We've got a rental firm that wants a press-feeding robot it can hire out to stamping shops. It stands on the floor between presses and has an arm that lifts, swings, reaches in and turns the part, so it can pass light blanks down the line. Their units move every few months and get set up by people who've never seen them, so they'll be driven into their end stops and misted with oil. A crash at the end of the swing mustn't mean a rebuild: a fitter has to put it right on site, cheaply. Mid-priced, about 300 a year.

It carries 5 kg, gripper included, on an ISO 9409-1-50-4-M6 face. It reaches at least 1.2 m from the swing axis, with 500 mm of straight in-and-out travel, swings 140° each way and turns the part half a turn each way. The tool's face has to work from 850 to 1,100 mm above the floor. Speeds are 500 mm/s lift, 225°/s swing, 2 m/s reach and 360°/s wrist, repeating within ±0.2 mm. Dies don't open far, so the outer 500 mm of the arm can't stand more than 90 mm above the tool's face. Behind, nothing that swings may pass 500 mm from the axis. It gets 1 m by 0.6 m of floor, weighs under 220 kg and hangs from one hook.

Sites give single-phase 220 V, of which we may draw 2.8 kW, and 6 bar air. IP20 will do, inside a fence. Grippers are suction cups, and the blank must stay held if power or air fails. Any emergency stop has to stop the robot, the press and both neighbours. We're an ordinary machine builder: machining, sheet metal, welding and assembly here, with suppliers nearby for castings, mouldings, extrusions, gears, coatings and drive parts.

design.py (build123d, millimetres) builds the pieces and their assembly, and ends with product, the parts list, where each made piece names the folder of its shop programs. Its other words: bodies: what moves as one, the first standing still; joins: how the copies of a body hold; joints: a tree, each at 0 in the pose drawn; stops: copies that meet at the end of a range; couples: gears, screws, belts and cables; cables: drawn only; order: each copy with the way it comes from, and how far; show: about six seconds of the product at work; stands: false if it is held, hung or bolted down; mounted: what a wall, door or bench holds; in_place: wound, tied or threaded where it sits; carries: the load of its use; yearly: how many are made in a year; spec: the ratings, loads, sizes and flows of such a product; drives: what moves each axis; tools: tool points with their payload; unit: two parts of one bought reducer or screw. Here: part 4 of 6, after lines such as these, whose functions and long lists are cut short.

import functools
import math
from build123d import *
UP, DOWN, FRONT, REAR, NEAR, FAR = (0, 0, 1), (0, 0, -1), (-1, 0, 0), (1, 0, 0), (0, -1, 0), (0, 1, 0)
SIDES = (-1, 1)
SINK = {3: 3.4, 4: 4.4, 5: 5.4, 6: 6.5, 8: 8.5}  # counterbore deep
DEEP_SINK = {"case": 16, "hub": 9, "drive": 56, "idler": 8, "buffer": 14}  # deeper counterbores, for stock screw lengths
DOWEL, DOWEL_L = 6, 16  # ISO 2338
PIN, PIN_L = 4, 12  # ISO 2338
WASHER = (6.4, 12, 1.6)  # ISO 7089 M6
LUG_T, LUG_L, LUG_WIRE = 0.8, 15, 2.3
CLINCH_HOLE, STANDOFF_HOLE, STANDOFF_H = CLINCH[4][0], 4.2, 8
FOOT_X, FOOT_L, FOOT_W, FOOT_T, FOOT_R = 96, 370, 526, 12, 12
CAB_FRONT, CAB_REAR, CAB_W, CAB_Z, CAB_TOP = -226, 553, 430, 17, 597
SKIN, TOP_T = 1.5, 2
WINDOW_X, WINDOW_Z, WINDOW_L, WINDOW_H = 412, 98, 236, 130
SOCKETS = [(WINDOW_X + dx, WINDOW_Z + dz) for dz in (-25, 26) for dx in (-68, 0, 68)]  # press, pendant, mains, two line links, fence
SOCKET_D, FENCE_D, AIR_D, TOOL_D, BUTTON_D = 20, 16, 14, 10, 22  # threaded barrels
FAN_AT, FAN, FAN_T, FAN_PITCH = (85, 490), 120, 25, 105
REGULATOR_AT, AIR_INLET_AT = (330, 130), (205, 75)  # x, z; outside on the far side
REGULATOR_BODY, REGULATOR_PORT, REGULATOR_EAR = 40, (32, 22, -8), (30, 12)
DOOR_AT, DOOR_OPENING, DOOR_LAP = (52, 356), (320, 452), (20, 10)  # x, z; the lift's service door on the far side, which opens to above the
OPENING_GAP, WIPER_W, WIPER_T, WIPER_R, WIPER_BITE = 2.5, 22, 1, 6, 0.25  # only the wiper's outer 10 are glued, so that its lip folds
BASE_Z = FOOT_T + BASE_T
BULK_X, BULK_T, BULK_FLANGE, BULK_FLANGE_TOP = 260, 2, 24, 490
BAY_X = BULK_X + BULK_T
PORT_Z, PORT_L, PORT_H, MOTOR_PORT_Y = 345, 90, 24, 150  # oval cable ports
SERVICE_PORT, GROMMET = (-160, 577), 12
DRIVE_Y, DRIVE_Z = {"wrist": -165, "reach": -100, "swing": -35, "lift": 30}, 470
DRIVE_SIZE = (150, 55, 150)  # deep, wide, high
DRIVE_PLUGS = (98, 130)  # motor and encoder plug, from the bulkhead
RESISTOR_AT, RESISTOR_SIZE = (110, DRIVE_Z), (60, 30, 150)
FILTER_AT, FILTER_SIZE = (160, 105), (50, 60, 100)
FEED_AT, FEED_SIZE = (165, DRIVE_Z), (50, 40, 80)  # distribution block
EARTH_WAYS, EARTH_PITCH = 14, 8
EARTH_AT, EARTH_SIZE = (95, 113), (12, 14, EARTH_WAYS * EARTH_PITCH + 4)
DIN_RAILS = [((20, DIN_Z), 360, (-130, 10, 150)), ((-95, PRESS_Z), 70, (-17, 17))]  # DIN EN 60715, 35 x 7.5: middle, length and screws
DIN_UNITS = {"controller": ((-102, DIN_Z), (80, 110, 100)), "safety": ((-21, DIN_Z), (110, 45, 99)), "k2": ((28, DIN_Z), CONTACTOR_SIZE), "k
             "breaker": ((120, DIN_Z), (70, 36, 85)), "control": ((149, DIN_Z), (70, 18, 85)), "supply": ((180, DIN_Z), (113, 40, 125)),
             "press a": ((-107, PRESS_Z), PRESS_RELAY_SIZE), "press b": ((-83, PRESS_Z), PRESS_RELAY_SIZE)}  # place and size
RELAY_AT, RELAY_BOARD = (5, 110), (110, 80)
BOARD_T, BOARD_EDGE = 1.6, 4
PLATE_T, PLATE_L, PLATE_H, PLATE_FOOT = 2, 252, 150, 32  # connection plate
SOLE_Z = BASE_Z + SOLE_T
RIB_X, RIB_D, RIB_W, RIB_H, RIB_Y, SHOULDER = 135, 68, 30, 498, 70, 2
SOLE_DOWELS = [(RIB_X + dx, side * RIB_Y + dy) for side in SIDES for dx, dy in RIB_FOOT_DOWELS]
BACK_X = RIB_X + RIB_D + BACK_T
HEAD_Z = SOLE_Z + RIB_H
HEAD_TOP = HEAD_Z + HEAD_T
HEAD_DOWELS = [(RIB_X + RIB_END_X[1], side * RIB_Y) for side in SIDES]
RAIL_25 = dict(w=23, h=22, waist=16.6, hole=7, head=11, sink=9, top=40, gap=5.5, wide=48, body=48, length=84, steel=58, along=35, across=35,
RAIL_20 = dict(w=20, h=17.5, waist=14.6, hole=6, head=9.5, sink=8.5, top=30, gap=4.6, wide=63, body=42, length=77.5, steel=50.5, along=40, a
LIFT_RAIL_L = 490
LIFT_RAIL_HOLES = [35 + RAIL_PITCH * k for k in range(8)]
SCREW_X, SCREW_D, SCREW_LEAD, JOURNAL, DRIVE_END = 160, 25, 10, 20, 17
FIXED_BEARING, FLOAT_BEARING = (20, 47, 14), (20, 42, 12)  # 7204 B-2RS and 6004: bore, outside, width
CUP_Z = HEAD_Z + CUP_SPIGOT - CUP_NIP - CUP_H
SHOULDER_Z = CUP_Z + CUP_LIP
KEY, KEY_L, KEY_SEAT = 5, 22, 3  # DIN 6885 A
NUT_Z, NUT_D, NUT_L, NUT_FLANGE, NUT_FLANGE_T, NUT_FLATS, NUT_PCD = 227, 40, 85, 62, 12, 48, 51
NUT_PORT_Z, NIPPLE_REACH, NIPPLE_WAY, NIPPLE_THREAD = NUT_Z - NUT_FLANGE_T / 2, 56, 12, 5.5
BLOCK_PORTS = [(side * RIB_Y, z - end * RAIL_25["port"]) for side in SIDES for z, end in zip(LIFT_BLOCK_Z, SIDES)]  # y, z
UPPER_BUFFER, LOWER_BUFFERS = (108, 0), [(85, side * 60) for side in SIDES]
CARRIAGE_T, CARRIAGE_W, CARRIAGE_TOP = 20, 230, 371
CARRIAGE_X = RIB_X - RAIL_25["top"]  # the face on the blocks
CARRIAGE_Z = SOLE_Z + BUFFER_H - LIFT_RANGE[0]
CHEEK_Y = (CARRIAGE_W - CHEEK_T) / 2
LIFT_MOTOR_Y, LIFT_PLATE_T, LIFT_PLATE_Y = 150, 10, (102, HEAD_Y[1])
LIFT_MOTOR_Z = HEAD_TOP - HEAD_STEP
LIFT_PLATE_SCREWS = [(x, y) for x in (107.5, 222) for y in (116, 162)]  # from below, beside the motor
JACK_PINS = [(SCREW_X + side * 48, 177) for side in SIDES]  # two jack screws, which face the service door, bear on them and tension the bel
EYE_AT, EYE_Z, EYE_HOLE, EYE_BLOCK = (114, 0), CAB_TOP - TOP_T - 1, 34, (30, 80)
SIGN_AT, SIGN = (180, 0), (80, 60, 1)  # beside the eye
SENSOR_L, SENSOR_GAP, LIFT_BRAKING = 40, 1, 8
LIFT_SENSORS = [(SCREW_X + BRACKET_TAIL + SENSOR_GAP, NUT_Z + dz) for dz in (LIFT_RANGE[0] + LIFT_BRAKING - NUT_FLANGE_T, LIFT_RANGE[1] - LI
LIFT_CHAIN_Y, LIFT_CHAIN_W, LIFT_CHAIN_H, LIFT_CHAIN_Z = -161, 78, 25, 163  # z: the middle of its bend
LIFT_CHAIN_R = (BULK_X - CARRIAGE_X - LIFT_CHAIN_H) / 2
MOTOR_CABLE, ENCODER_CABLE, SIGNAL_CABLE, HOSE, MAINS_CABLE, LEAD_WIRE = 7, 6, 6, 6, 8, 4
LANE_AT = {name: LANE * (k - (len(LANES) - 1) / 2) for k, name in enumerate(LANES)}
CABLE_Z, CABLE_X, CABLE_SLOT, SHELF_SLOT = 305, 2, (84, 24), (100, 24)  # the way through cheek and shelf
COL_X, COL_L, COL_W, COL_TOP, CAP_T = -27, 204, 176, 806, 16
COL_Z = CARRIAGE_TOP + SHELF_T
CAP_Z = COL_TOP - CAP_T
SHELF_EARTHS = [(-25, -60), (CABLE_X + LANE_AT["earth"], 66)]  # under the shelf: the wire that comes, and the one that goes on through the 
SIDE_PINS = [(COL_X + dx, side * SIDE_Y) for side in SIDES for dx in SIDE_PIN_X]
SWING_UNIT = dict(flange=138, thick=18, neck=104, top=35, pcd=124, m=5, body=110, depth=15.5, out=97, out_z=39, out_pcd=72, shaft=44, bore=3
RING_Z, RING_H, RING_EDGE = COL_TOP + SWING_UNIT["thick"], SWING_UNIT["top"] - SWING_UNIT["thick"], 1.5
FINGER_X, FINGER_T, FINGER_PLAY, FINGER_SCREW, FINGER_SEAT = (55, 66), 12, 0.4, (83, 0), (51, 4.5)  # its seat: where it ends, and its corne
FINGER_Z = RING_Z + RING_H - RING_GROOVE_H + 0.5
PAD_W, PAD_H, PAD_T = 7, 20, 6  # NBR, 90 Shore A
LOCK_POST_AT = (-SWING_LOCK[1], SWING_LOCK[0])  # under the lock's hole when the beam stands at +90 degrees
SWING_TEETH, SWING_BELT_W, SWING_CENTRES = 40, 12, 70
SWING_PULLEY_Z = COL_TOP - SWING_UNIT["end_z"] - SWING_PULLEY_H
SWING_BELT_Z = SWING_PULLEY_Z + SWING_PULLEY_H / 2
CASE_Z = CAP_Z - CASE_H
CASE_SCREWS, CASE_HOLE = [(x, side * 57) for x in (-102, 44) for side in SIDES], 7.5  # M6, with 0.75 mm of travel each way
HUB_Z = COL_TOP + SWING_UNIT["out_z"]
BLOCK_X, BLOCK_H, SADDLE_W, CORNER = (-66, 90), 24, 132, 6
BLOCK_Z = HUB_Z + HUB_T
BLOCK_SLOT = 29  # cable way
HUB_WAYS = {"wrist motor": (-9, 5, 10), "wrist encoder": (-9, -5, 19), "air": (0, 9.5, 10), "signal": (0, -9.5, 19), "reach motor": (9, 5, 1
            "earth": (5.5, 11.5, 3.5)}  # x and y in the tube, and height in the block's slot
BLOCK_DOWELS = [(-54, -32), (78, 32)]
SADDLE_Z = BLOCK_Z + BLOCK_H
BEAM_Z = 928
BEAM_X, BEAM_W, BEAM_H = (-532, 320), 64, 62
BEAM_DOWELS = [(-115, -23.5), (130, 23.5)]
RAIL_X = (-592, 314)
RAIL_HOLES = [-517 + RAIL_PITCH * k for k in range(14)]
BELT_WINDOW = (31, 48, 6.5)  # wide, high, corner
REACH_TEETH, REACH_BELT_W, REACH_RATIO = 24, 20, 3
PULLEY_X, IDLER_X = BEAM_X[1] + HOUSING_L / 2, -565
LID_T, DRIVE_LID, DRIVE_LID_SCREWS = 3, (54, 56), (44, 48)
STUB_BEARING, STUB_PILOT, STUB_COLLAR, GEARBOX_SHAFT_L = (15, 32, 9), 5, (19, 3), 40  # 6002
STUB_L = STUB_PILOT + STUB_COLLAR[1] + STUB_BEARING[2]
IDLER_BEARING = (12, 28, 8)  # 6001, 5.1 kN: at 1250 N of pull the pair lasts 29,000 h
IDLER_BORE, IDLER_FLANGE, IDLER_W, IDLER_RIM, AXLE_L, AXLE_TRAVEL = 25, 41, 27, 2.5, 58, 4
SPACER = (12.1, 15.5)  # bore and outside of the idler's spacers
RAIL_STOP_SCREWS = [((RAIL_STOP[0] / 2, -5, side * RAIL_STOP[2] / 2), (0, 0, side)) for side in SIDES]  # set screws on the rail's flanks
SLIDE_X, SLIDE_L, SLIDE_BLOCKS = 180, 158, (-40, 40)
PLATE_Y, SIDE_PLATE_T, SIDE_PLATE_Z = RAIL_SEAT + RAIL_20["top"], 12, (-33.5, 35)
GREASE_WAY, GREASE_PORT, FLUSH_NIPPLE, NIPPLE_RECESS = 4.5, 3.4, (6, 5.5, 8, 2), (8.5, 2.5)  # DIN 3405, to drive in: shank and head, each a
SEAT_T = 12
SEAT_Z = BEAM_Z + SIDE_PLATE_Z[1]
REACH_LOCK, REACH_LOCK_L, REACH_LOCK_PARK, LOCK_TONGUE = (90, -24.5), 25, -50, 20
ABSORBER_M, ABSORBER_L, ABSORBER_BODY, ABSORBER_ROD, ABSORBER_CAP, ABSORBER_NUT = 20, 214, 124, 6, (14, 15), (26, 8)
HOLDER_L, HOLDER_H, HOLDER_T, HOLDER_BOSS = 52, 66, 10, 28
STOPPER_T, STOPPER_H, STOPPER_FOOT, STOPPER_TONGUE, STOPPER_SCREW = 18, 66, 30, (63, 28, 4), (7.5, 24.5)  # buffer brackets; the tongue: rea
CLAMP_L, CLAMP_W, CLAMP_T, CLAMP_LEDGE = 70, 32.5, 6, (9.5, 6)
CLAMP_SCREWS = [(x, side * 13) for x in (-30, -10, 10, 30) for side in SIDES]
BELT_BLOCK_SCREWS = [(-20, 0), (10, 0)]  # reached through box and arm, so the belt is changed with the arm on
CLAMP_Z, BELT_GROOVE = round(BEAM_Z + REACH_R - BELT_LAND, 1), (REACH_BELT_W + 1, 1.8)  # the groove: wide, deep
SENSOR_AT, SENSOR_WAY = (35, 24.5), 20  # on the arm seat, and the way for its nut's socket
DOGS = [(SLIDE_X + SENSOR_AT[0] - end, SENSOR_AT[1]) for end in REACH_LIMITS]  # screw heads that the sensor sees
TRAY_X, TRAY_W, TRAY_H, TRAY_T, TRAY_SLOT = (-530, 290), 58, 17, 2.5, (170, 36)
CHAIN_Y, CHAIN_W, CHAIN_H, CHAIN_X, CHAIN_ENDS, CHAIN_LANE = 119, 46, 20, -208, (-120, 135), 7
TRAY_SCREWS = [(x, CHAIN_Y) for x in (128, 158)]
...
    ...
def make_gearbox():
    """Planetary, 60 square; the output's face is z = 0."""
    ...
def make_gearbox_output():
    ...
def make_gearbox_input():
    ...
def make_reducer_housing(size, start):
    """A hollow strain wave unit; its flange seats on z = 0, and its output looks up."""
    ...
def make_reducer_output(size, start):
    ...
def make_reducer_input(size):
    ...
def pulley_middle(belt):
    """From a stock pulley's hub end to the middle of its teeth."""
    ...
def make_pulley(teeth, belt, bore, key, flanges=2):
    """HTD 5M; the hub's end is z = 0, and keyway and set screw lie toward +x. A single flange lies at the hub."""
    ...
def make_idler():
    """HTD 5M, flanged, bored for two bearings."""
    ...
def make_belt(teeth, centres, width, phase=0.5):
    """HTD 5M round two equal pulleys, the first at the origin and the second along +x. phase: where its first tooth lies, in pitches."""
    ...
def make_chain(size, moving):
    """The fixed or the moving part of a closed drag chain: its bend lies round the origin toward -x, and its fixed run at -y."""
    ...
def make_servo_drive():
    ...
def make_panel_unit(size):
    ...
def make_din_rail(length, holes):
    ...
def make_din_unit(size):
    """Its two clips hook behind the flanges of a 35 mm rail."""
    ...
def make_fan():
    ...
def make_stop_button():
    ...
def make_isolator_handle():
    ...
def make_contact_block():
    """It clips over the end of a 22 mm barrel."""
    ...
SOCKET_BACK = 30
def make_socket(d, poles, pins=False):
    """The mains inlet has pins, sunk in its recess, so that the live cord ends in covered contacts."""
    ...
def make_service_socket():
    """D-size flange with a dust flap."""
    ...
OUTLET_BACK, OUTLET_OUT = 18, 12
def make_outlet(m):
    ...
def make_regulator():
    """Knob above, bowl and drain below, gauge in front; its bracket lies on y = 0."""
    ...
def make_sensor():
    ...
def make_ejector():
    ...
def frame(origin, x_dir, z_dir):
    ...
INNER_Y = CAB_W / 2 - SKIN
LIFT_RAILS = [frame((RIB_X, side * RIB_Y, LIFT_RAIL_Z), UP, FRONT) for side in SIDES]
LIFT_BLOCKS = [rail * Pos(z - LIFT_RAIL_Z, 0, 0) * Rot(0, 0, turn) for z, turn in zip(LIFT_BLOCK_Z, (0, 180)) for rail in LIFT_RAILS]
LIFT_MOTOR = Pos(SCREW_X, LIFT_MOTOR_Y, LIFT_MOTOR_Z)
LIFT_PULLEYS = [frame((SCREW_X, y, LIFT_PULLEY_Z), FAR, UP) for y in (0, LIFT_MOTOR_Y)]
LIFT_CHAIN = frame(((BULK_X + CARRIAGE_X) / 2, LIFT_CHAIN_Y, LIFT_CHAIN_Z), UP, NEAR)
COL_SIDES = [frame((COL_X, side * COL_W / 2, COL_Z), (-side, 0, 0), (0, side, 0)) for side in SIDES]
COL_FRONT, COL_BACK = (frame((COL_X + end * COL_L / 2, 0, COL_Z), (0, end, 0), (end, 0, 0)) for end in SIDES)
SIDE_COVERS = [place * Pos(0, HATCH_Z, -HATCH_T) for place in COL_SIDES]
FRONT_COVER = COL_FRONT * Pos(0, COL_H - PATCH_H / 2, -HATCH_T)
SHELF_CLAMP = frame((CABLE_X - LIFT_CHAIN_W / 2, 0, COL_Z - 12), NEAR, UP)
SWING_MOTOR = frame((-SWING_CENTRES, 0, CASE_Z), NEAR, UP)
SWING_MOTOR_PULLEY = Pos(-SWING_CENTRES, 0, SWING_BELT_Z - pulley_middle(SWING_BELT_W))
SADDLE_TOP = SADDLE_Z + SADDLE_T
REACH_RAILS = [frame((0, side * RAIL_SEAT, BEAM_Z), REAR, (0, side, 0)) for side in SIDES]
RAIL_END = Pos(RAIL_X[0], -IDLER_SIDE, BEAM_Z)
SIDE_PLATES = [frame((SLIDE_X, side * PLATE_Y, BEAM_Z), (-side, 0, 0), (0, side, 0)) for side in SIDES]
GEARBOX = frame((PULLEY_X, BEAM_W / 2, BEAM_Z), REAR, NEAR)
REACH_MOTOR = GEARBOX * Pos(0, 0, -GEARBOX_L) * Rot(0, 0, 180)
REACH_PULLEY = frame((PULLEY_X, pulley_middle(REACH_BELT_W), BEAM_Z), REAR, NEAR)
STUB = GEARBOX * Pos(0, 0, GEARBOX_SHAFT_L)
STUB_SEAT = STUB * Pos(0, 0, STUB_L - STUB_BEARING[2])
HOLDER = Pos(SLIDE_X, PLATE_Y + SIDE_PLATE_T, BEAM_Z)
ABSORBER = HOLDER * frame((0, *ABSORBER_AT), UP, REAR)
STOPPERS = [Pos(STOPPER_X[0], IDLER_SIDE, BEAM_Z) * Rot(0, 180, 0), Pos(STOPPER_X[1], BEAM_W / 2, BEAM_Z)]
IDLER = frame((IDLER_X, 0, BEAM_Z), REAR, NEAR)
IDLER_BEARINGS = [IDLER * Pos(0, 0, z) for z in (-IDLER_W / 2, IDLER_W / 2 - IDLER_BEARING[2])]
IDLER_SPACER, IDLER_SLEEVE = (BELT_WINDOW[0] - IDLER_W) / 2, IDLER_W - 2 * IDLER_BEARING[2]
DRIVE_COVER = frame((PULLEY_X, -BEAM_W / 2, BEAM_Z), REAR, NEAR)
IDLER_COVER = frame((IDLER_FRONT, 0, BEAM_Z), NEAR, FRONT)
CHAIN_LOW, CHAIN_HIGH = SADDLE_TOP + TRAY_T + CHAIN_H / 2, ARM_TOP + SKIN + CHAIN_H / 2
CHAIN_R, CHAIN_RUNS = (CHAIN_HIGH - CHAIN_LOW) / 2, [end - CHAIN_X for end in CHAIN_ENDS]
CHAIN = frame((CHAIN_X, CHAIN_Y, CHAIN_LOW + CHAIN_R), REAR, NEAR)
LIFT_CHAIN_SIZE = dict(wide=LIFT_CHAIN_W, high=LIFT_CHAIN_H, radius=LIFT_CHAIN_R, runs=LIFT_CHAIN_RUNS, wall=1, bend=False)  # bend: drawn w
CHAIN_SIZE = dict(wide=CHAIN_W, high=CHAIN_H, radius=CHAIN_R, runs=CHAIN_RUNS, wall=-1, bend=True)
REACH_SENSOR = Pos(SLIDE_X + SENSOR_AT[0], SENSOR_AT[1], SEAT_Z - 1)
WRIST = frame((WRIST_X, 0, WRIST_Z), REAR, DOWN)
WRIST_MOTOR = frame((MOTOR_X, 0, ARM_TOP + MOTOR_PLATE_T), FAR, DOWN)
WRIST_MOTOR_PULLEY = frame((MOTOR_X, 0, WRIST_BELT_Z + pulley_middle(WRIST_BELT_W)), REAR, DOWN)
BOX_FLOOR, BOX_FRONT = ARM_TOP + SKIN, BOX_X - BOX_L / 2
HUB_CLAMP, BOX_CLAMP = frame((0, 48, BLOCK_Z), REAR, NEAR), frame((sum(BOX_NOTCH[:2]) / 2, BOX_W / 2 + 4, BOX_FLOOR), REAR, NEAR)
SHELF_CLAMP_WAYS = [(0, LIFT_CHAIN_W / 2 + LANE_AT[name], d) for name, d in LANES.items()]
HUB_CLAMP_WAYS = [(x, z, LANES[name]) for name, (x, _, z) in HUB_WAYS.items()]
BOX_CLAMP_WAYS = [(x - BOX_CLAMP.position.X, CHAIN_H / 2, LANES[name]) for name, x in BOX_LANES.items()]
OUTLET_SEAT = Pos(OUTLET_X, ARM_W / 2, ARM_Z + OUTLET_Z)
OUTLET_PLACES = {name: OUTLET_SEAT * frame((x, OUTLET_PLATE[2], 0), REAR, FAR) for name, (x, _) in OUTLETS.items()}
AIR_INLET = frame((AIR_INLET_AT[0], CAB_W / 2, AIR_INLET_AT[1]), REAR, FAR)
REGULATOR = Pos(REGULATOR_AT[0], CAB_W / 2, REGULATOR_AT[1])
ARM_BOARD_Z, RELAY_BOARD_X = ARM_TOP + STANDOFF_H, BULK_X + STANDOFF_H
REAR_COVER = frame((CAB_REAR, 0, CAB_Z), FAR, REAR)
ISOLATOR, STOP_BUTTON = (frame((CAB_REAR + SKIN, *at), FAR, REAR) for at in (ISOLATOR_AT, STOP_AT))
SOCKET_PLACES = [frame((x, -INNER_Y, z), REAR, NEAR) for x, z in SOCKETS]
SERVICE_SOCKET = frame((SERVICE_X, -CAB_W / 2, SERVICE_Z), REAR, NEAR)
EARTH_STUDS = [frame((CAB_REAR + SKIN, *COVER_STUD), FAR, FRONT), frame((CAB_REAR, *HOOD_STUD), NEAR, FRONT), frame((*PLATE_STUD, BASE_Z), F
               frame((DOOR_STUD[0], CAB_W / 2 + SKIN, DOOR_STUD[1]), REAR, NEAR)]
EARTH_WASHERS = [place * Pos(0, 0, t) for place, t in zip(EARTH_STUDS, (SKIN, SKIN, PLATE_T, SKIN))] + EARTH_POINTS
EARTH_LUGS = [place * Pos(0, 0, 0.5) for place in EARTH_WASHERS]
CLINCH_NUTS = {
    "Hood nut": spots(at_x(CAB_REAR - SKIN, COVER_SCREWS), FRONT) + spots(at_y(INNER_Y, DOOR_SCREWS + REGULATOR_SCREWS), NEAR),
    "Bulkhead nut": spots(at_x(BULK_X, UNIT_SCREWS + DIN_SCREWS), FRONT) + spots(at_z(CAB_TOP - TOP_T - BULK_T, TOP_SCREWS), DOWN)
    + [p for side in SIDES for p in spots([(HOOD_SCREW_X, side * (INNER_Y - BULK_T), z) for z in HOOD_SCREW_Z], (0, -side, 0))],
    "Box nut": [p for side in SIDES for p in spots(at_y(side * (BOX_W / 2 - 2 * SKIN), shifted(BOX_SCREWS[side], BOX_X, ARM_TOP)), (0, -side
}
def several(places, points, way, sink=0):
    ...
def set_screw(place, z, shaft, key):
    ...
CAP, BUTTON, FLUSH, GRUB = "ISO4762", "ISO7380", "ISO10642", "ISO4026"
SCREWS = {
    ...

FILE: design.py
    "Drive cover screw": (FLUSH, 3, 8, "beam", spots(at_z(LID_T, corners(*DRIVE_LID_SCREWS)), UP, on=DRIVE_COVER)),
    "Gearbox screw": (CAP, 5, 80, "beam", spots(at_z(-SERVO_60["flange"], ring(SERVO_60["pcd"], 4, 45)), DOWN, on=REACH_MOTOR)),
    "Rail stop screw": (GRUB, 4, 8, "beam", [spot for point, way in RAIL_STOP_SCREWS for spot in spots([point], way, on=RAIL_END)]),
    "Buffer bracket screw": (CAP, 6, 25, "beam", several(STOPPERS, [(STOPPER_SCREW[0], STOPPER_FOOT, side * STOPPER_SCREW[1]) for side in SIDES], FAR, DEEP_SINK["buffer"])),
    "Sensor dog": (BUTTON, 4, 6, "beam", spots(at_z(BEAM_Z + BEAM_H / 2, DOGS), UP)),
    "Tray screw": (BUTTON, 4, 10, "beam", spots(at_z(SADDLE_TOP + TRAY_T, TRAY_SCREWS), UP)),
    "Reach chain fixed screw": (CAP, 4, 14, "beam", spots(at_z(SADDLE_Z, CHAIN_FIXED), DOWN, SINK[4])),
    "Reach pulley set screw": (GRUB, 5, 6, "reach pulley", set_screw(REACH_PULLEY, PULLEY_HUB / 2, SERVO_60["shaft"], SERVO_60["key"])),
    "Stub screw": (CAP, 5, 25, "reach pulley", [STUB * Pos(0, 0, STUB_L)]),
    "Side plate screw": (CAP, 6, 14, "arm", spots(at_z(SIDE_PLATE_T, SLIDE_SCREWS), UP, SINK[6], SIDE_PLATES[0])
                         + spots(at_z(SIDE_PLATE_T, [p for p in SLIDE_SCREWS if p not in HOLDER_SCREWS]), UP, SINK[6], SIDE_PLATES[1])),
    "Holder screw": (CAP, 6, 30, "arm", spots(at_y(HOLDER_T, HOLDER_SCREWS), FAR, on=HOLDER)),
    "Arm seat screw": (CAP, 5, 16, "arm", spots(at_z(ARM_Z, shifted(SEAT_SCREWS + BELT_BLOCK_SCREWS, SLIDE_X)), UP, SINK[5])),
    "Reach lock screw": (CAP, 6, REACH_LOCK_L, "arm", spots([(SLIDE_X + SLIDE_L / 2, REACH_LOCK_PARK, SEAT_Z + SEAT_T / 2)], REAR)),
    "Belt clamp screw": (CAP, 3, 16, "arm", spots(at_z(SEAT_Z, shifted(CLAMP_SCREWS, SLIDE_X)), UP, CLAMP_LEDGE[1])),
    "Arm screw": (CAP, 6, 16, "arm", spots(at_z(ARM_Z + ARM_WALL, shifted(ARM_SCREWS, SLIDE_X)), UP)),
    "Arm cap screw": (FLUSH, 4, 12, "arm", [p for side in SIDES for p in spots([(x, side * ARM_W / 2, ARM_Z + ARM_H / 2) for x in ARM_CAP_X], (0, side, 0))]),
    "Wrist reducer screw": (FLUSH, 3, 25, "arm", spots(at_z(WRIST_UNIT["thick"] + WRIST_RING_T, ring(WRIST_UNIT["pcd"], 12)), UP, on=WRIST)),
    "Wrist motor screw": (CAP, 5, 12, "arm", spots(at_z(-SERVO_60["flange"], ring(SERVO_60["pcd"], 4, 45)), DOWN, on=WRIST_MOTOR)),
    "Wrist plate screw": (BUTTON, 4, 16, "arm", spots(at_z(ARM_TOP + MOTOR_PLATE_T, MOTOR_PLATE_SCREWS), UP)),
    "Outlet plate screw": (BUTTON, 4, 8, "arm", spots([(x, OUTLET_PLATE[2], 0) for x in OUTLET_SCREW_X], FAR, on=OUTLET_SEAT)),
    "Box floor screw": (BUTTON, 4, 6, "arm", spots(at_z(BOX_FLOOR, BOX_FLOOR_SCREWS), UP)),
    "Box cover screw": (BUTTON, 3, 6, "arm", [p for side in SIDES for p in spots(at_y(side * BOX_W / 2, shifted(BOX_SCREWS[side], BOX_X, ARM_TOP)), (0, side, 0))]),
    "Ejector screw": (BUTTON, 3, 10, "arm", spots(at_z(BOX_FLOOR + 3, EJECTOR_SCREWS), UP)),
    "Arm board screw": (BUTTON, 3, 6, "arm", spots(at_z(ARM_BOARD_Z + BOARD_T, board_screws(ARM_BOARD, ARM_BOARD_AT)), UP)),
    "Reach chain moving screw": (BUTTON, 4, 6, "arm", spots(at_z(ARM_TOP, CHAIN_MOVING), DOWN)),
    "Wrist pulley screw": (FLUSH, 3, 10, "wrist input", spots(at_z(WRIST_PULLEY_TOP, ring(WRIST_UNIT["end_pcd"], 6, 0, (WRIST_X, 0))), UP)),
    "Wrist pulley set screw": (GRUB, 5, 6, "wrist rotor", set_screw(WRIST_MOTOR_PULLEY, PULLEY_HUB / 2, SERVO_60["shaft"], SERVO_60["key"])),
    "Tool flange screw": (CAP, 3, 10, "flange", spots(at_z(FLANGE_Z, ring(WRIST_UNIT["out_pcd"], FLANGE_ANGLES, 0, (WRIST_X, 0))), DOWN, SINK[3])),
}


def screws(name):
    standard, m, length, _, places = SCREWS[name]
    return [place * make_screw(standard, m, length) for place in places]


def dowels(points, z, d=DOWEL, length=DOWEL_L):
    return [Pos(x, y, z - length / 2) * make_dowel(d, length) for x, y in points]


def each(places, piece):
    return [place * piece for place in places]


def on_bulkhead(y, z):
    return Pos(BAY_X, y, z)


def din_unit(name):
    return on_bulkhead(*DIN_UNITS[name][0]) * make_din_unit(DIN_UNITS[name][1])


if __name__ == "__main__":
    drive, contacts = make_servo_drive(), make_contact_block()
    assembly = Compound(children=[
        make_foot_plate(),  # Foot plate-1
        Pos(0, 0, FOOT_T) * make_base_plate(),  # Base plate-1
        Pos(0, 0, CAB_Z) * make_hood_shell(),  # Hood shell-1
        Pos(0, 0, CAB_TOP - TOP_T) * make_hood_top(),  # Hood top-1
        Pos(COL_X, 0, CAB_TOP - TOP_T - WIPER_T) * make_wiper(),  # Wiper-1
        Pos(*SIGN_AT, CAB_TOP) * make_lifting_sign(),  # Lifting sign-1
        Pos(CAB_FRONT + SKIN, 0, BASE_Z) * make_hood_foot(),  # Hood foot-1
        Pos(CAB_REAR - SKIN, 0, BASE_Z) * make_hood_sill(),  # Hood sill-1
        Pos(DOOR_AT[0], CAB_W / 2, DOOR_AT[1]) * make_service_door(),  # Service door-1
        *each(CLINCH_NUTS["Hood nut"], make_clinch_nut(4)),  # Hood nut
        *each(CLINCH_NUTS["Bulkhead nut"], make_clinch_nut(4)),  # Bulkhead nut
        *each(CLINCH_NUTS["Box nut"], make_clinch_nut(3)),  # Box nut
        REAR_COVER * make_rear_cover(),  # Rear cover-1
        Pos(WINDOW_X, -INNER_Y, BASE_Z) * make_connection_plate(),  # Connection plate-1
        on_bulkhead(0, BASE_Z) * make_bulkhead(),  # Bulkhead-1
        *each([frame((BAY_X, y, PORT_Z), FAR, REAR) for y in (LIFT_CHAIN_Y, MOTOR_PORT_Y)], make_oval_grommet()),  # Oval grommet
        frame((BAY_X, *SERVICE_PORT), FAR, REAR) * make_grommet(BULK_T, False),  # Grommet-1
        *each([on_bulkhead(DRIVE_Y[axis], DRIVE_Z) for axis in ("lift", "swing")], drive),  # Servo drive 750 W
        *each([on_bulkhead(DRIVE_Y[axis], DRIVE_Z) for axis in ("reach", "wrist")], drive),  # Servo drive 400 W
        on_bulkhead(*RESISTOR_AT) * make_panel_unit(RESISTOR_SIZE),  # Braking resistor-1
        on_bulkhead(*FILTER_AT) * make_panel_unit(FILTER_SIZE),  # Mains filter-1
        on_bulkhead(*FEED_AT) * make_panel_unit(FEED_SIZE),  # Distribution block-1
        on_bulkhead(*EARTH_AT) * make_panel_unit(EARTH_SIZE),  # Earth bar-1
        on_bulkhead(*DIN_RAILS[0][0]) * make_din_rail(*DIN_RAILS[0][1:]),  # DIN rail-1
        on_bulkhead(*DIN_RAILS[1][0]) * make_din_rail(*DIN_RAILS[1][1:]),  # Relay rail-1
        din_unit("controller"),  # Controller-1
        din_unit("safety"),  # Safety relay-1
        *[din_unit(name) for name in ("k1", "k2")],  # Contactor
        din_unit("breaker"),  # Breaker-1
        din_unit("control"),  # Control breaker-1
        din_unit("supply"),  # Power supply-1
        *[din_unit(name) for name in ("press a", "press b")],  # Press relay
        *each(spots(at_x(BULK_X, board_screws(RELAY_BOARD, RELAY_AT)), REAR), make_ring(3, STANDOFF_HOLE, STANDOFF_H)),  # Relay standoff
        frame((RELAY_BOARD_X, *RELAY_AT), FAR, REAR) * make_relay_board(),  # Relay board-1
        frame((CAB_REAR, *FAN_AT), FAR, FRONT) * make_fan(),  # Fan-1
        ISOLATOR * make_isolator_handle(),  # Isolator handle-1
        ISOLATOR * contacts,  # Isolator contacts-1
        STOP_BUTTON * make_stop_button(),  # Stop button-1
        STOP_BUTTON * contacts,  # Stop contacts-1
        *each([place * Pos(0, 0, -SKIN - 5) for place in (ISOLATOR, STOP_BUTTON)], make_nut(BUTTON_D, 27, 5)),  # Switch nut
        *each(EARTH_STUDS, make_stud()),  # Earth stud
        *each(EARTH_WASHERS, make_ring(4.3, 8, 0.5)),  # Earth washer
        *each(EARTH_LUGS, make_lug()),  # Earth lug
        *each([place * Pos(0, 0, LUG_T) for place in EARTH_LUGS[:4]], make_nut(4, 7, 3.2)),  # Earth nut
        SOCKET_PLACES[2] * make_socket(SOCKET_D, 3, pins=True),  # Mains socket-1
        *each(SOCKET_PLACES[:2] + SOCKET_PLACES[3:5], make_socket(SOCKET_D, 19)),  # Signal socket
        SOCKET_PLACES[5] * make_socket(FENCE_D, 12),  # Fence socket-1
        SERVICE_SOCKET * make_service_socket(),  # Service socket-1
        *each([place * Pos(0, 0, -PLATE_T - 5) for place in SOCKET_PLACES[:5]] + [SERVICE_SOCKET * Pos(0, 0, -SKIN - 5)], make_nut(SOCKET_D, 24, 5)),  # Socket nut
        SOCKET_PLACES[5] * Pos(0, 0, -PLATE_T - 5) * make_nut(FENCE_D, 20, 5),  # Fence socket nut-1
        REGULATOR * make_regulator(),  # Air regulator-1
        AIR_INLET * make_outlet(AIR_D),  # Air inlet-1
        AIR_INLET * Pos(0, 0, -SKIN - 4) * make_nut(AIR_D, AIR_D + 3, 4),  # Air inlet nut-1
        Pos(0, 0, BASE_Z) * make_sole_plate(),  # Sole plate-1
        *dowels(SOLE_DOWELS, SOLE_Z),  # Sole dowel
        *each([Pos(RIB_X, side * RIB_Y, SOLE_Z) for side in SIDES], make_upright_rib()),  # Upright rib
        Pos(RIB_X + RIB_D, 0, SOLE_Z) * make_upright_back(),  # Upright back-1
        *each(LIFT_RAILS, make_rail(RAIL_25, (0, LIFT_RAIL_L), LIFT_RAIL_HOLES)),  # Lift rail
        *each(LIFT_BLOCKS, make_rail_block(RAIL_25)),  # Lift block
        *dowels(HEAD_DOWELS, HEAD_Z),  # Head dowel
        Pos(0, 0, HEAD_Z) * make_head_plate(),  # Head plate-1
        Pos(*EYE_AT, HEAD_TOP) * make_lifting_block(),  # Lifting block-1
        Pos(*EYE_AT, EYE_Z) * make_eye_bolt(),  # Eye bolt-1

        Pos(SCREW_X, 0, CUP_Z) * make_bearing_cup(),  # Bearing cup-1
        frame((SCREW_X, 0, SOLE_Z), FAR, UP) * make_ball_screw(),  # Ball screw-1
        frame((SCREW_X, DRIVE_END / 2 - KEY_SEAT, SOLE_Z + KEY_Z), UP, FAR) * make_key(),  # Screw key-1
        Pos(SCREW_X, 0, NUT_Z) * make_ball_nut(),  # Ball nut-1
        *[Pos(SCREW_X, 0, SHOULDER_Z + k * FIXED_BEARING[2]) * make_inner_ring(*FIXED_BEARING) for k in range(2)],  # Fixed bearing inner ring
        *[Pos(SCREW_X, 0, SHOULDER_Z + k * FIXED_BEARING[2]) * make_outer_ring(*FIXED_BEARING) for k in range(2)],  # Fixed bearing outer ring
        Pos(SCREW_X, 0, SOLE_Z - FLOAT_BEARING[2]) * make_inner_ring(*FLOAT_BEARING),  # Floating bearing inner ring-1
        Pos(SCREW_X, 0, SOLE_Z - FLOAT_BEARING[2]) * make_outer_ring(*FLOAT_BEARING),  # Floating bearing outer ring-1
        Pos(SCREW_X, 0, SOLE_Z - FLOAT_BEARING[2] - 1.25) * make_circlip(),  # Circlip-1
        Pos(SCREW_X, 0, SOLE_Z + LOCK_Z) * make_lock_nut(),  # Lock nut-1
        *each(spots(at_z(SOLE_Z, LOWER_BUFFERS), UP) + spots(at_z(HEAD_Z, [UPPER_BUFFER]), DOWN), make_buffer()),  # Lift buffer
        Pos(0, 0, LIFT_MOTOR_Z) * make_lift_motor_plate(),  # Lift motor plate-1
        *dowels(JACK_PINS, LIFT_MOTOR_Z),  # Jack dowel
        *each(spots(at_z(HEAD_Z, LIFT_PLATE_SCREWS), DOWN), make_ring(*WASHER)),  # Lift plate washer
        LIFT_MOTOR * make_servo(SERVO_80_BRAKE),  # Lift motor-1
        LIFT_MOTOR * Rot(0, 0, 90) * make_servo_rotor(SERVO_80_BRAKE),  # Lift rotor-1
        LIFT_PULLEYS[0] * make_pulley(PULLEY_TEETH, LIFT_BELT_W, DRIVE_END, KEY, flanges=1),  # Screw pulley-1
        LIFT_PULLEYS[1] * make_pulley(PULLEY_TEETH, LIFT_BELT_W, SERVO_80["shaft"], SERVO_80["key"]),  # Lift pulley-1
        LIFT_PULLEYS[0] * Pos(0, 0, pulley_middle(LIFT_BELT_W)) * make_belt(PULLEY_TEETH, LIFT_MOTOR_Y, LIFT_BELT_W),  # Lift belt-1
        *each(spots(at_y(0, LIFT_SENSORS), REAR), make_sensor()),  # Lift sensor
        *each(spots([(BACK_X, 0, z) for _, z in LIFT_SENSORS], REAR), make_nut(8, 13, 4)),  # Lift sensor nut
        LIFT_CHAIN * make_chain(LIFT_CHAIN_SIZE, False),  # Lift chain fixed run-1
        LIFT_CHAIN * make_chain(LIFT_CHAIN_SIZE, True),  # Lift chain moving run-1
        Pos(SCREW_X, 0, NUT_Z) * make_nut_bracket(),  # Nut bracket-1
        Pos(CARRIAGE_X, 0, CARRIAGE_Z) * make_carriage_plate(),  # Carriage plate-1
        *each(spots(at_x(CARRIAGE_X - CARRIAGE_T, BLOCK_PORTS), FRONT), make_nipple()),  # Block nipple
        frame((SCREW_X - NUT_FLANGE / 2, 0, NUT_PORT_Z), UP, FRONT) * make_nipple(NIPPLE_REACH),  # Nut nipple-1
        *each(spots(at_x(CARRIAGE_X - CARRIAGE_T, CHEEK_DOWELS), FRONT, DOWEL_L / 2), make_dowel(DOWEL, DOWEL_L)),  # Cheek dowel
        *each([Pos(CARRIAGE_X - CARRIAGE_T, side * CHEEK_Y, CARRIAGE_TOP) for side in SIDES], make_cheek()),  # Cheek
        *dowels(SHELF_DOWELS, CARRIAGE_TOP),  # Shelf dowel
        Pos(0, 0, CARRIAGE_TOP) * make_shelf(),  # Shelf-1
        SHELF_CLAMP * make_cable_clamp(SHELF_SLOT[1], LIFT_CHAIN_W, SHELF_CLAMP_WAYS),  # Shelf cable clamp-1
        *dowels(SIDE_PINS, COL_Z, PIN, PIN_L),  # Side pin
        *each(COL_SIDES, make_column_side()),  # Column side
        COL_FRONT * make_column_front(),  # Column front-1
        COL_BACK * make_column_back(),  # Column back-1
        *each(SIDE_COVERS, make_side_cover()),  # Side cover
        FRONT_COVER * make_front_cover(),  # Front cover-1
        *dowels(CAP_PINS, CAP_Z, PIN, PIN_L),  # Cap pin
        Pos(0, 0, CAP_Z) * make_column_cap(),  # Column cap-1
        Pos(0, 0, COL_TOP) * make_reducer_housing(SWING_UNIT, 15),  # Swing reducer housing-1
        Pos(0, 0, COL_TOP) * make_reducer_output(SWING_UNIT, 15),  # Swing reducer output-1
        Pos(0, 0, COL_TOP) * make_reducer_input(SWING_UNIT),  # Swing reducer input-1
        Pos(0, 0, RING_Z) * Rot(0, 0, 180) * make_stop_ring(),  # Stop ring-1
        Pos(*LOCK_POST_AT, COL_TOP) * make_lock_post(),  # Lock post-1
        Pos(0, 0, SWING_PULLEY_Z) * make_swing_pulley(),  # Swing pulley-1
        SWING_MOTOR_PULLEY * make_pulley(SWING_TEETH, SWING_BELT_W, SERVO_80["shaft"], SERVO_80["key"]),  # Swing motor pulley-1
        Pos(-SWING_CENTRES, 0, SWING_BELT_Z) * make_belt(SWING_TEETH, SWING_CENTRES, SWING_BELT_W, 0),  # Swing belt-1
        Pos(0, 0, CASE_Z) * make_belt_case(),  # Belt case-1
        *each(spots(at_z(CASE_Z, CASE_SCREWS), DOWN, DEEP_SINK["case"]), make_ring(*WASHER)),  # Belt case washer
        Pos(0, 0, CASE_Z) * make_cable_tube(),  # Cable tube-1
        SWING_MOTOR * make_servo(SERVO_80),  # Swing motor-1
        Pos(SWING_MOTOR.position) * make_servo_rotor(SERVO_80),  # Swing rotor-1
        Pos(0, 0, HUB_Z) * make_swing_hub(),  # Swing hub-1
        *dowels(HUB_DOWELS, BLOCK_Z),  # Hub dowel
        Pos(0, 0, BLOCK_Z) * make_hub_block(),  # Hub block-1
        Pos(0, 0, BLOCK_Z) * make_stop_finger(),  # Stop finger-1
        *each([frame((FINGER_X[0] + PAD_W / 2, side * FINGER_T / 2, FINGER_Z + PAD_H / 2), UP, (0, side, 0)) for side in SIDES], make_swing_buffer()),  # Swing buffer
        HUB_CLAMP * make_cable_clamp(BLOCK_SLOT, BLOCK_H, HUB_CLAMP_WAYS),  # Hub cable clamp-1
        *dowels(BLOCK_DOWELS, SADDLE_Z),  # Block dowel
        Pos(0, 0, SADDLE_Z) * make_saddle(),  # Saddle-1
        *dowels(BEAM_DOWELS, SADDLE_TOP),  # Beam dowel
        Pos(0, 0, BEAM_Z) * make_beam(),  # Beam-1
        *each(REACH_RAILS, make_rail(RAIL_20, RAIL_X, RAIL_HOLES)),  # Reach rail
        *each([rail * Pos(SLIDE_X + x, 0, 0) * Rot(0, 0, turn) for x, turn in zip(SLIDE_BLOCKS, (0, 180)) for rail in REACH_RAILS], make_rail_block(RAIL_20)),  # Reach block
        Pos(PULLEY_X, 0, BEAM_Z) * make_drive_housing(),  # Drive housing-1
        DRIVE_COVER * make_drive_cover(),  # Drive cover-1
        GEARBOX * make_gearbox(),  # Reach gearbox housing-1
        GEARBOX * make_gearbox_output(),  # Reach gearbox output-1
        GEARBOX * make_gearbox_input(),  # Reach gearbox input-1
        REACH_MOTOR * make_servo(SERVO_60),  # Reach motor-1
        REACH_MOTOR * Rot(0, 0, 180) * make_servo_rotor(SERVO_60),  # Reach rotor-1
        REACH_PULLEY * make_pulley(REACH_TEETH, REACH_BELT_W, SERVO_60["shaft"], SERVO_60["key"]),  # Reach pulley-1
        STUB * make_pulley_stub(),  # Pulley stub-1
        STUB_SEAT * make_inner_ring(*STUB_BEARING),  # Stub bearing inner ring-1
        STUB_SEAT * make_outer_ring(*STUB_BEARING),  # Stub bearing outer ring-1
        IDLER * make_belt(REACH_TEETH, PULLEY_X - IDLER_X, REACH_BELT_W),  # Reach belt-1
        Pos(IDLER_X, 0, BEAM_Z) * make_idler_housing(),  # Idler housing-1
        IDLER_COVER * make_idler_cover(),  # Idler cover-1
        IDLER * Rot(0, 0, 180 / REACH_TEETH) * make_idler(),  # Idler-1
        IDLER * make_idler_axle(),  # Idler axle-1
        *each(IDLER_BEARINGS, make_inner_ring(*IDLER_BEARING)),  # Idler bearing inner ring
        *each(IDLER_BEARINGS, make_outer_ring(*IDLER_BEARING)),  # Idler bearing outer ring
        *each([IDLER * Pos(0, 0, z) for z in (-BELT_WINDOW[0] / 2, IDLER_W / 2)], make_ring(*SPACER, IDLER_SPACER)),  # Idler spacer
        IDLER * Pos(0, 0, -IDLER_SLEEVE / 2) * make_ring(*SPACER, IDLER_SLEEVE),  # Idler sleeve-1
        RAIL_END * make_rail_stop(),  # Rail stop-1
        *each(STOPPERS, make_buffer_bracket()),  # Buffer bracket
        Pos(0, CHAIN_Y, SADDLE_TOP) * make_chain_tray(),  # Chain tray-1
        CHAIN * make_chain(CHAIN_SIZE, False),  # Reach chain fixed run-1
        CHAIN * make_chain(CHAIN_SIZE, True),  # Reach chain moving run-1
        *each(SIDE_PLATES, make_side_plate()),  # Side plate
        *each(several(SIDE_PLATES, NIPPLE_SEATS, NEAR, NIPPLE_RECESS[1]), make_flush_nipple()),  # Reach nipple
        HOLDER * make_absorber_holder(),  # Absorber holder-1
        ABSORBER * make_absorber(),  # Shock absorber-1
        ABSORBER * Pos(0, 0, HOLDER_L / 2) * make_nut(ABSORBER_M, *ABSORBER_NUT),  # Absorber nut-1
        Pos(SLIDE_X, 0, SEAT_Z) * make_arm_seat(),  # Arm seat-1
        Pos(SLIDE_X, 0, CLAMP_Z) * make_belt_block(),  # Belt block-1
        Pos(SLIDE_X, 0, CLAMP_Z) * make_belt_clamp(),  # Belt clamp-1
        REACH_SENSOR * make_sensor(),  # Reach sensor-1
        REACH_SENSOR * Pos(0, 0, SEAT_T + 1) * make_nut(8, 13, 4),  # Reach sensor nut-1
        *dowels(shifted(ARM_DOWELS, SLIDE_X), ARM_Z),  # Arm dowel
        Pos(0, 0, ARM_Z) * make_arm(),  # Arm-1
        *each([Pos(x, 0, ARM_Z + ARM_H / 2) for x in ARM_CAP_X], make_arm_cap()),  # Arm cap
        Pos(WRIST_X, 0, WRIST_Z) * make_wrist_seat(),  # Wrist seat-1
        WRIST * make_reducer_housing(WRIST_UNIT, 0),  # Wrist reducer housing-1
        WRIST * make_reducer_output(WRIST_UNIT, 0),  # Wrist reducer output-1
        WRIST * make_reducer_input(WRIST_UNIT),  # Wrist reducer input-1
        Pos(WRIST_X, 0, WRIST_Z - WRIST_UNIT["thick"] - WRIST_RING_T) * make_wrist_ring(),  # Wrist ring-1
        Pos(WRIST_X, 0, FLANGE_Z) * make_tool_flange(),  # Tool flange-1
        Pos(WRIST_X, 0, WRIST_PULLEY_TOP - WRIST_PULLEY_H) * make_wrist_pulley(),  # Wrist pulley-1
        Pos(WRIST_X, 0, WRIST_BELT_Z) * make_belt(PULLEY_TEETH, MOTOR_X - WRIST_X, WRIST_BELT_W),  # Wrist belt-1
        Pos(MOTOR_X, 0, ARM_TOP) * make_wrist_motor_plate(),  # Wrist motor plate-1
        WRIST_MOTOR * make_servo(SERVO_60),  # Wrist motor-1
        frame(WRIST_MOTOR.position, REAR, DOWN) * make_servo_rotor(SERVO_60),  # Wrist rotor-1
        WRIST_MOTOR_PULLEY * make_pulley(PULLEY_TEETH, WRIST_BELT_W, SERVO_60["shaft"], SERVO_60["key"]),  # Wrist motor pulley-1
        OUTLET_SEAT * make_outlet_plate(),  # Outlet plate-1
        OUTLET_PLACES["vacuum"] * make_outlet(AIR_D),  # Vacuum outlet-1
        OUTLET_PLACES["vacuum"] * Pos(0, 0, -OUTLET_PLATE[2] - 4) * make_nut(AIR_D, AIR_D + 3, 4),  # Vacuum outlet nut-1
        OUTLET_PLACES["tool"] * make_outlet(TOOL_D),  # Tool socket-1
        OUTLET_PLACES["tool"] * Pos(0, 0, -OUTLET_PLATE[2] - 4) * make_nut(TOOL_D, TOOL_D + 3, 4),  # Tool socket nut-1
        Pos(BOX_X, 0, ARM_TOP) * make_box_tray(),  # Box tray-1
        Pos(BOX_X, 0, ARM_TOP) * make_box_cover(),  # Box cover-1
        frame((BOX_FRONT, BOX_PORT_AT[0], ARM_TOP + BOX_PORT_AT[1]), UP, FRONT) * make_grommet(SKIN, True),  # Box grommet-1
        frame((BOX_FRONT, BOX_SLOT_Y, ARM_TOP + BOX_H - SKIN), UP, FRONT) * make_slot_grommet(),  # Slot grommet-1
        Pos(SLIDE_X + SENSOR_AT[0], SENSOR_AT[1], BOX_FLOOR) * make_grommet(SKIN, False, SENSOR_WAY),  # Sensor grommet-1
        Pos(*ARM_PORT[:2], BOX_FLOOR) * make_edge_grommet(),  # Edge grommet-1
        BOX_CLAMP * make_cable_clamp(BOX_NOTCH[1] - BOX_NOTCH[0], BOX_NOTCH[2] - SKIN, BOX_CLAMP_WAYS),  # Box cable clamp-1
        Pos(*EJECTOR_AT, BOX_FLOOR) * make_ejector(),  # Vacuum unit-1
        *each(spots(at_z(ARM_TOP, board_screws(ARM_BOARD, ARM_BOARD_AT)), UP), make_ring(3, STANDOFF_HOLE, STANDOFF_H)),  # Arm standoff
        Pos(*ARM_BOARD_AT, ARM_BOARD_Z) * make_arm_board(),  # Arm board-1
        *screws("Base screw"),  # Base screw
        *screws("Sole screw"),  # Sole screw
        *screws("Rib screw"),  # Rib screw
        *screws("Back screw"),  # Back screw
        *screws("Lift rail screw"),  # Lift rail screw
        *screws("Head screw"),  # Head screw
        *screws("Cup screw"),  # Cup screw
        *screws("Lifting block screw"),  # Lifting block screw
        *screws("Lift plate screw"),  # Lift plate screw
        *screws("Jack screw"),  # Jack screw
        *screws("Lift motor screw"),  # Lift motor screw
        *screws("Screw pulley set screw"),  # Screw pulley set screw
        *screws("Lift pulley set screw"),  # Lift pulley set screw
        *screws("Bulkhead screw"),  # Bulkhead screw
        *screws("Connection plate screw"),  # Connection plate screw
        *screws("Unit screw"),  # Unit screw
        *screws("DIN rail screw"),  # DIN rail screw
        *screws("Relay board screw"),  # Relay board screw
        *screws("Lift chain fixed screw"),  # Lift chain fixed screw
        *screws("Hood screw"),  # Hood screw
        *screws("Hood top screw"),  # Hood top screw
        *screws("Hood sill screw"),  # Hood sill screw
        *screws("Service door screw"),  # Service door screw
        *screws("Regulator screw"),  # Regulator screw
        *screws("Base earth screw"),  # Base earth screw
        *screws("Column earth screw"),  # Column earth screw
        *screws("Beam earth screw"),  # Beam earth screw
        *screws("Arm earth screw"),  # Arm earth screw
        *screws("Rear cover screw"),  # Rear cover screw
        *screws("Fan screw"),  # Fan screw
        *screws("Ball nut screw"),  # Ball nut screw
        *screws("Lift block screw"),  # Lift block screw
        *screws("Nut bracket screw"),  # Nut bracket screw
        *screws("Lift chain moving screw"),  # Lift chain moving screw
        *screws("Cheek screw"),  # Cheek screw
        *screws("Shelf screw"),  # Shelf screw
        *screws("Column foot screw"),  # Column foot screw
        *screws("Column face screw"),  # Column face screw
        *screws("Column cap screw"),  # Column cap screw
        *screws("Side cover screw"),  # Side cover screw
        *screws("Front cover screw"),  # Front cover screw
        *screws("Swing reducer screw"),  # Swing reducer screw
        *screws("Belt case screw"),  # Belt case screw
        *screws("Swing motor screw"),  # Swing motor screw
        *screws("Swing pulley screw"),  # Swing pulley screw
        *screws("Swing pulley set screw"),  # Swing pulley set screw
        *screws("Lock post screw"),  # Lock post screw
        *screws("Swing hub screw"),  # Swing hub screw
        *screws("Hub block screw"),  # Hub block screw
        *screws("Swing lock screw"),  # Swing lock screw
        *screws("Saddle screw"),  # Saddle screw
        *screws("Stop finger screw"),  # Stop finger screw
        *screws("Beam screw"),  # Beam screw
        *screws("Reach rail screw"),  # Reach rail screw
        *screws("Drive housing screw"),  # Drive housing screw
        *screws("Idler housing screw"),  # Idler housing screw
        *screws("Tension screw"),  # Tension screw
        *screws("Idler cover screw"),  # Idler cover screw
        *screws("Drive cover screw"),  # Drive cover screw
        *screws("Gearbox screw"),  # Gearbox screw
        *screws("Rail stop screw"),  # Rail stop screw
        *screws("Buffer bracket screw"),  # Buffer bracket screw
        *screws("Sensor dog"),  # Sensor dog
        *screws("Tray screw"),  # Tray screw
        *screws("Reach chain fixed screw"),  # Reach chain fixed screw
        *screws("Reach pulley set screw"),  # Reach pulley set screw
        *screws("Stub screw"),  # Stub screw
        *screws("Side plate screw"),  # Side plate screw
        *screws("Holder screw"),  # Holder screw
        *screws("Arm seat screw"),  # Arm seat screw
        *screws("Reach lock screw"),  # Reach lock screw
        *screws("Belt clamp screw"),  # Belt clamp screw
        *screws("Arm screw"),  # Arm screw
        *screws("Arm cap screw"),  # Arm cap screw
        *screws("Wrist reducer screw"),  # Wrist reducer screw
        *screws("Wrist motor screw"),  # Wrist motor screw
        *screws("Wrist plate screw"),  # Wrist plate screw
        *screws("Outlet plate screw"),  # Outlet plate screw
        *screws("Box floor screw"),  # Box floor screw
        *screws("Box cover screw"),  # Box cover screw
        *screws("Ejector screw"),  # Ejector screw
        *screws("Arm board screw"),  # Arm board screw
        *screws("Reach chain moving screw"),  # Reach chain moving screw
        *screws("Wrist pulley screw"),  # Wrist pulley screw
        *screws("Wrist pulley set screw"),  # Wrist pulley set screw
        *screws("Tool flange screw"),  # Tool flange screw
    ])


# ================================================================ Cables
BEND = 3.6  # radius of a cable's bends, in diameters
COIL = [(0, 0), (-80, 54), (-80, -54), (48, -54), (48, 54), (-80, 54), (-80, -54), (10, 0)]  # corners, from the top down
COIL_Z, COIL_STEP, COIL_R = 588, 14, 35


def cable(d, *legs, finish="black rubber"):
    """legs: a body and its corners, in turn. A corner's fourth number is its radius."""
    path = [(body, Vector(p[:3]), p[3] if len(p) > 3 else BEND * d) for body, points in zip(legs[::2], legs[1::2]) for p in points]
    ways = [(b[1] - a[1]).normalized() for a, b in zip(path, path[1:])]
    through = [(path[0][0], path[0][1], ways[0])]
    for (body, p, radius), come, go in zip(path[1:], ways, ways[1:]):
        back = radius * math.tan(math.radians(come.get_angle(go)) / 2)
        through += [(body, p - come * back, come), (body, p + go * back, go)]
    through.append((path[-1][0], path[-1][1], ways[-1]))
    kept = [b for a, b in zip([None] + through, through) if a is None or (b[1] - a[1]).length > 1]
    return {"d": d, "finish": finish, "through": [[body, [round(v, 2) for v in p], [round(v, 4) for v in way]] for body, p, way in kept]}


def plug(place, size, which):
    """Where a motor's cable leaves its plug: 0 motor, 1 encoder, 2 brake."""
    y, below = size["plugs"][which]
    return tuple((place * Pos(size["body"] / 2 + PLUG_OUT, y, size["exit"] * PLUG_L / 2 - below)).position)


def from_drive(axis, which):
    x = BAY_X + DRIVE_PLUGS[which]
    return [(x, DRIVE_Y[axis], DRIVE_Z - DRIVE_SIZE[2] / 2), (x, DRIVE_Y[axis], PORT_Z)]


def through_the_shelf(name, start):
    return [(CABLE_X + LANE_AT[name], 0, z) for z in (start, COL_Z + 14)]


def up_the_column(name, start, in_the_bay=True, end=None):
    """Through the lift chain and the cheek, and then through the shelf's clamp or to an end of its own."""
    y, x = LIFT_CHAIN_Y + LANE_AT[name], CABLE_X + LANE_AT[name]
    fixed, moving, low = BULK_X - LIFT_CHAIN_H / 2, CARRIAGE_X + LIFT_CHAIN_H / 2, LIFT_CHAIN_Z - LIFT_CHAIN_R
    entry = [(BAY_X + 40, y, PORT_Z), (fixed, y, PORT_Z)] if in_the_bay else [(fixed, y, start[-1][2])]
    return ("frame", start + entry + [(fixed, y, low, LIFT_CHAIN_R)],
            "column", [(moving, y, low, LIFT_CHAIN_R), (moving, y, CABLE_Z), (x, y, CABLE_Z), *(end or through_the_shelf(name, CABLE_Z))])


def round_the_coil(x, y):
    """The corners, from below, of the line that enters the cable tube at x, y; all lines keep abreast."""
    path = [Vector(0, 0, CASE_Z), *[Vector(*p, COIL_Z - COIL_STEP * k) for k, p in enumerate(COIL)], Vector(*COIL[-1], COL_Z + 58)]
    ways = [(b - a).normalized() for a, b in zip(path, path[1:])]
    offset, found = Vector(x, y), []
    for p, come, go in zip(path[1:], ways, ways[1:]):
        shift = offset - come * (offset.dot(come + go) / come.dot(come + go))
        found.append((*(p + shift), COIL_R - offset.dot((go - come * go.dot(come)).normalized())))
        offset = shift - go * shift.dot(go)
    return [tuple(path[-1] + offset), *found[::-1]]

def through_the_hub(name, side):
    """Round the coil, up the cable tube, and out of the hub block's slot to under the chain tray."""
    x, y, z = HUB_WAYS[name]
    return "column", round_the_coil(x, y), "beam", [(x, y, BLOCK_Z + z), (x, side, BLOCK_Z + z)]


def chain_lane(name):
    return CHAIN_Y + CHAIN_LANE * (list(BOX_LANES).index(name) - 2)


def along_the_chain(name, start):
    side, turn = chain_lane(name), CHAIN_X - CHAIN_R
    return "beam", [(start, side, CHAIN_LOW), (turn, side, CHAIN_LOW, CHAIN_R)], "arm", [(turn, side, CHAIN_HIGH, CHAIN_R), (BOX_LANES[name], side, CHAIN_HIGH)]


def to_the_box(name):
    """Through the hub and the reach chain, to the box's notch."""
    return *through_the_hub(name, chain_lane(name)), *along_the_chain(name, HUB_WAYS[name][0] - 58)


def swing_motor_cable(d, which):
    """It rises in the column's corner, clear of the coil."""
    x, y, z = plug(SWING_MOTOR, SERVO_80, which)
    corner = ((-104, -66), (-113, -61))[which]
    return cable(d, *up_the_column(f"swing {LEADS[which]}", from_drive("swing", which)), "column", [(*corner, COL_Z + 70), (*corner, COIL_Z - 18), (x, y, COIL_Z + 16), (x, y, z)])


def lift_motor_cable(d, which):
    x, y, z = plug(LIFT_MOTOR, SERVO_80_BRAKE, which)
    return cable(d, "frame", from_drive("lift", which) + [(BAY_X + 40, y, PORT_Z), (x, y, PORT_Z), (x, y, z)])


def reach_motor_cable(d, which):
    x, y, z = plug(REACH_MOTOR, SERVO_60, which)
    name, side = f"reach {LEADS[which]}", CHAIN_Y + (-9, 7)[which]
    return cable(d, *up_the_column(name, from_drive("reach", which)), *through_the_hub(name, side), "beam", [(67, side, CHAIN_LOW), (x - 90, side, CHAIN_LOW), (x, min(side, y - 25), z), (x, y, z)])


def wrist_motor_cable(d, which):
    x, y, z = plug(WRIST_MOTOR, SERVO_60, which)
    name, side, low = f"wrist {LEADS[which]}", (27, 18)[which], ARM_Z + (17, 10)[which]
    return cable(d, *up_the_column(name, from_drive("wrist", which)), *to_the_box(name),
                 "arm", [(BOX_LANES[name], side, CHAIN_HIGH), (ARM_PORT[0] + 17, side, CHAIN_HIGH), (ARM_PORT[0] - 20, side, low), (40, side, low), (0, y, low), (x, y, low), (x, y, z)])


def along_the_arm(side, outlet):
    """From the box down into the arm, under the belt, to an outlet."""
    low, (x, y, z) = ARM_Z + ARM_WALL + 3.5, OUTLET_PLACES[outlet].position
    return [(ARM_PORT[0] + 18, side, CHAIN_HIGH + 14), (ARM_PORT[0] - 22, side, low), (20, side, low), (-20, side - 24, low), (x + 90, side - 24, low), (x, side - 24, z), (x, y - OUTLET_BACK, z)]


def din(name, dz, dy=0):
    """A terminal on the front of a unit on the DIN rail."""
    (y, z), (deep, _, _) = DIN_UNITS[name]
    return BAY_X + deep - (12 if abs(dz) > 22.5 else 0), y + dy, z + dz


def unit(at, size, dz, dy=0):
    return BAY_X + size[0], at[0] + dy, at[1] + dz


def drive_port(axis, dy, dz):
    return BAY_X + DRIVE_SIZE[0] + 6, DRIVE_Y[axis] + dy, DRIVE_Z + dz


# Where the terminal blocks stand on the two boards, from their middles.
RELAY_PORTS = {"supply": (-36, 32), "controller": (-8, 32), "arm": (28, 32), "brake": (-40, -32), "press": (-18, -32), "drive": (-14, -10), "lower": (10, -32), "upper": (34, -32)}
ARM_PORTS = {"harness": (0, -17), "valve": (-11, 0), "sensor": (13, 0), "tool": (0, 17)}
SIGNAL_PINS = ["DI_REACH", "DI_VACUUM", "DI_TOOL", "RELEASE", "+24V_ARM", "GND"]  # the signal cable joins the two boards pin to pin


def relay_port(name):
    return RELAY_BOARD_X + BOARD_T, RELAY_AT[0] + RELAY_PORTS[name][0], RELAY_AT[1] + RELAY_PORTS[name][1]


def onto_arm_board(name, height):
    x, y = ARM_BOARD_AT[0] + ARM_PORTS[name][0], ARM_BOARD_AT[1] + ARM_PORTS[name][1]
    return [(x, y, ARM_TOP + height), (x, y, ARM_BOARD_Z + BOARD_T)]


def out(point, plane):
    return [point, (plane, *point[1:])]


def jumper(d, a, b, plane, finish="grey rubber"):
    """Inside the bay: out from one terminal, across in a plane, and in to the other."""
    return cable(d, "frame", out(a, plane) + out(b, plane)[::-1], finish=finish)


def from_socket(d, k, b, plane, finish="grey rubber"):
    x, z = SOCKETS[k]
    return cable(d, "frame", [(x, SOCKET_BACK - INNER_Y, z), (x, -140, z)] + out(b, plane)[::-1], finish=finish)


def switch(at, dy, dz):
    return CAB_REAR + SKIN - 48, at[0] + dy, at[1] + dz


def lift_sensor_cable(at, y, port):
    x, z = at[0] + SENSOR_L, at[1]
    return cable(3, "frame", [(x, 0, z), (x + 12, 0, z), (x + 12, y, z), (x + 12, y, PORT_Z), (400, y, PORT_Z)] + out(relay_port(port), 400)[::-1])


def onto_lug(lug, straight=25):
    return [tuple((lug * Pos(x, 0, LUG_WIRE)).position) for x in (LUG_L + straight, LUG_L)]


def earth_bar(way):
    return unit(EARTH_AT, EARTH_SIZE, EARTH_PITCH * (way - (EARTH_WAYS - 1) / 2))


def earth_wire(lug, way, plane, *corners):
    """From the earth bar to a ring terminal."""
    return cable(LEAD_WIRE, "frame", out(earth_bar(way), plane) + [*corners] + onto_lug(lug), finish=EARTH)


EARTH, AIR = "green rubber", "blue plastic"
BRAKE_PLUG = plug(LIFT_MOTOR, SERVO_80_BRAKE, 2)
EJECTOR_END = EJECTOR_AT[0] + EJECTOR_SIZE[0] / 2
AXES, LEADS = list(DRIVE_Y), ("motor", "encoder")
SHELF_IN, SHELF_OUT = onto_lug(EARTH_LUGS[5], CABLE_X + LANE_AT["earth"] - SHELF_EARTHS[0][0] - LUG_L), onto_lug(EARTH_LUGS[6], 19)
SADDLE_LUG, TRAY_LUG, BOX_LUG = EARTH_LUGS[7:]
AIR_OUT = tuple(REGULATOR.position + (-REGULATOR_PORT[0], *REGULATOR_PORT[1:]))
AIR_X, AIR_Z = AIR_INLET_AT
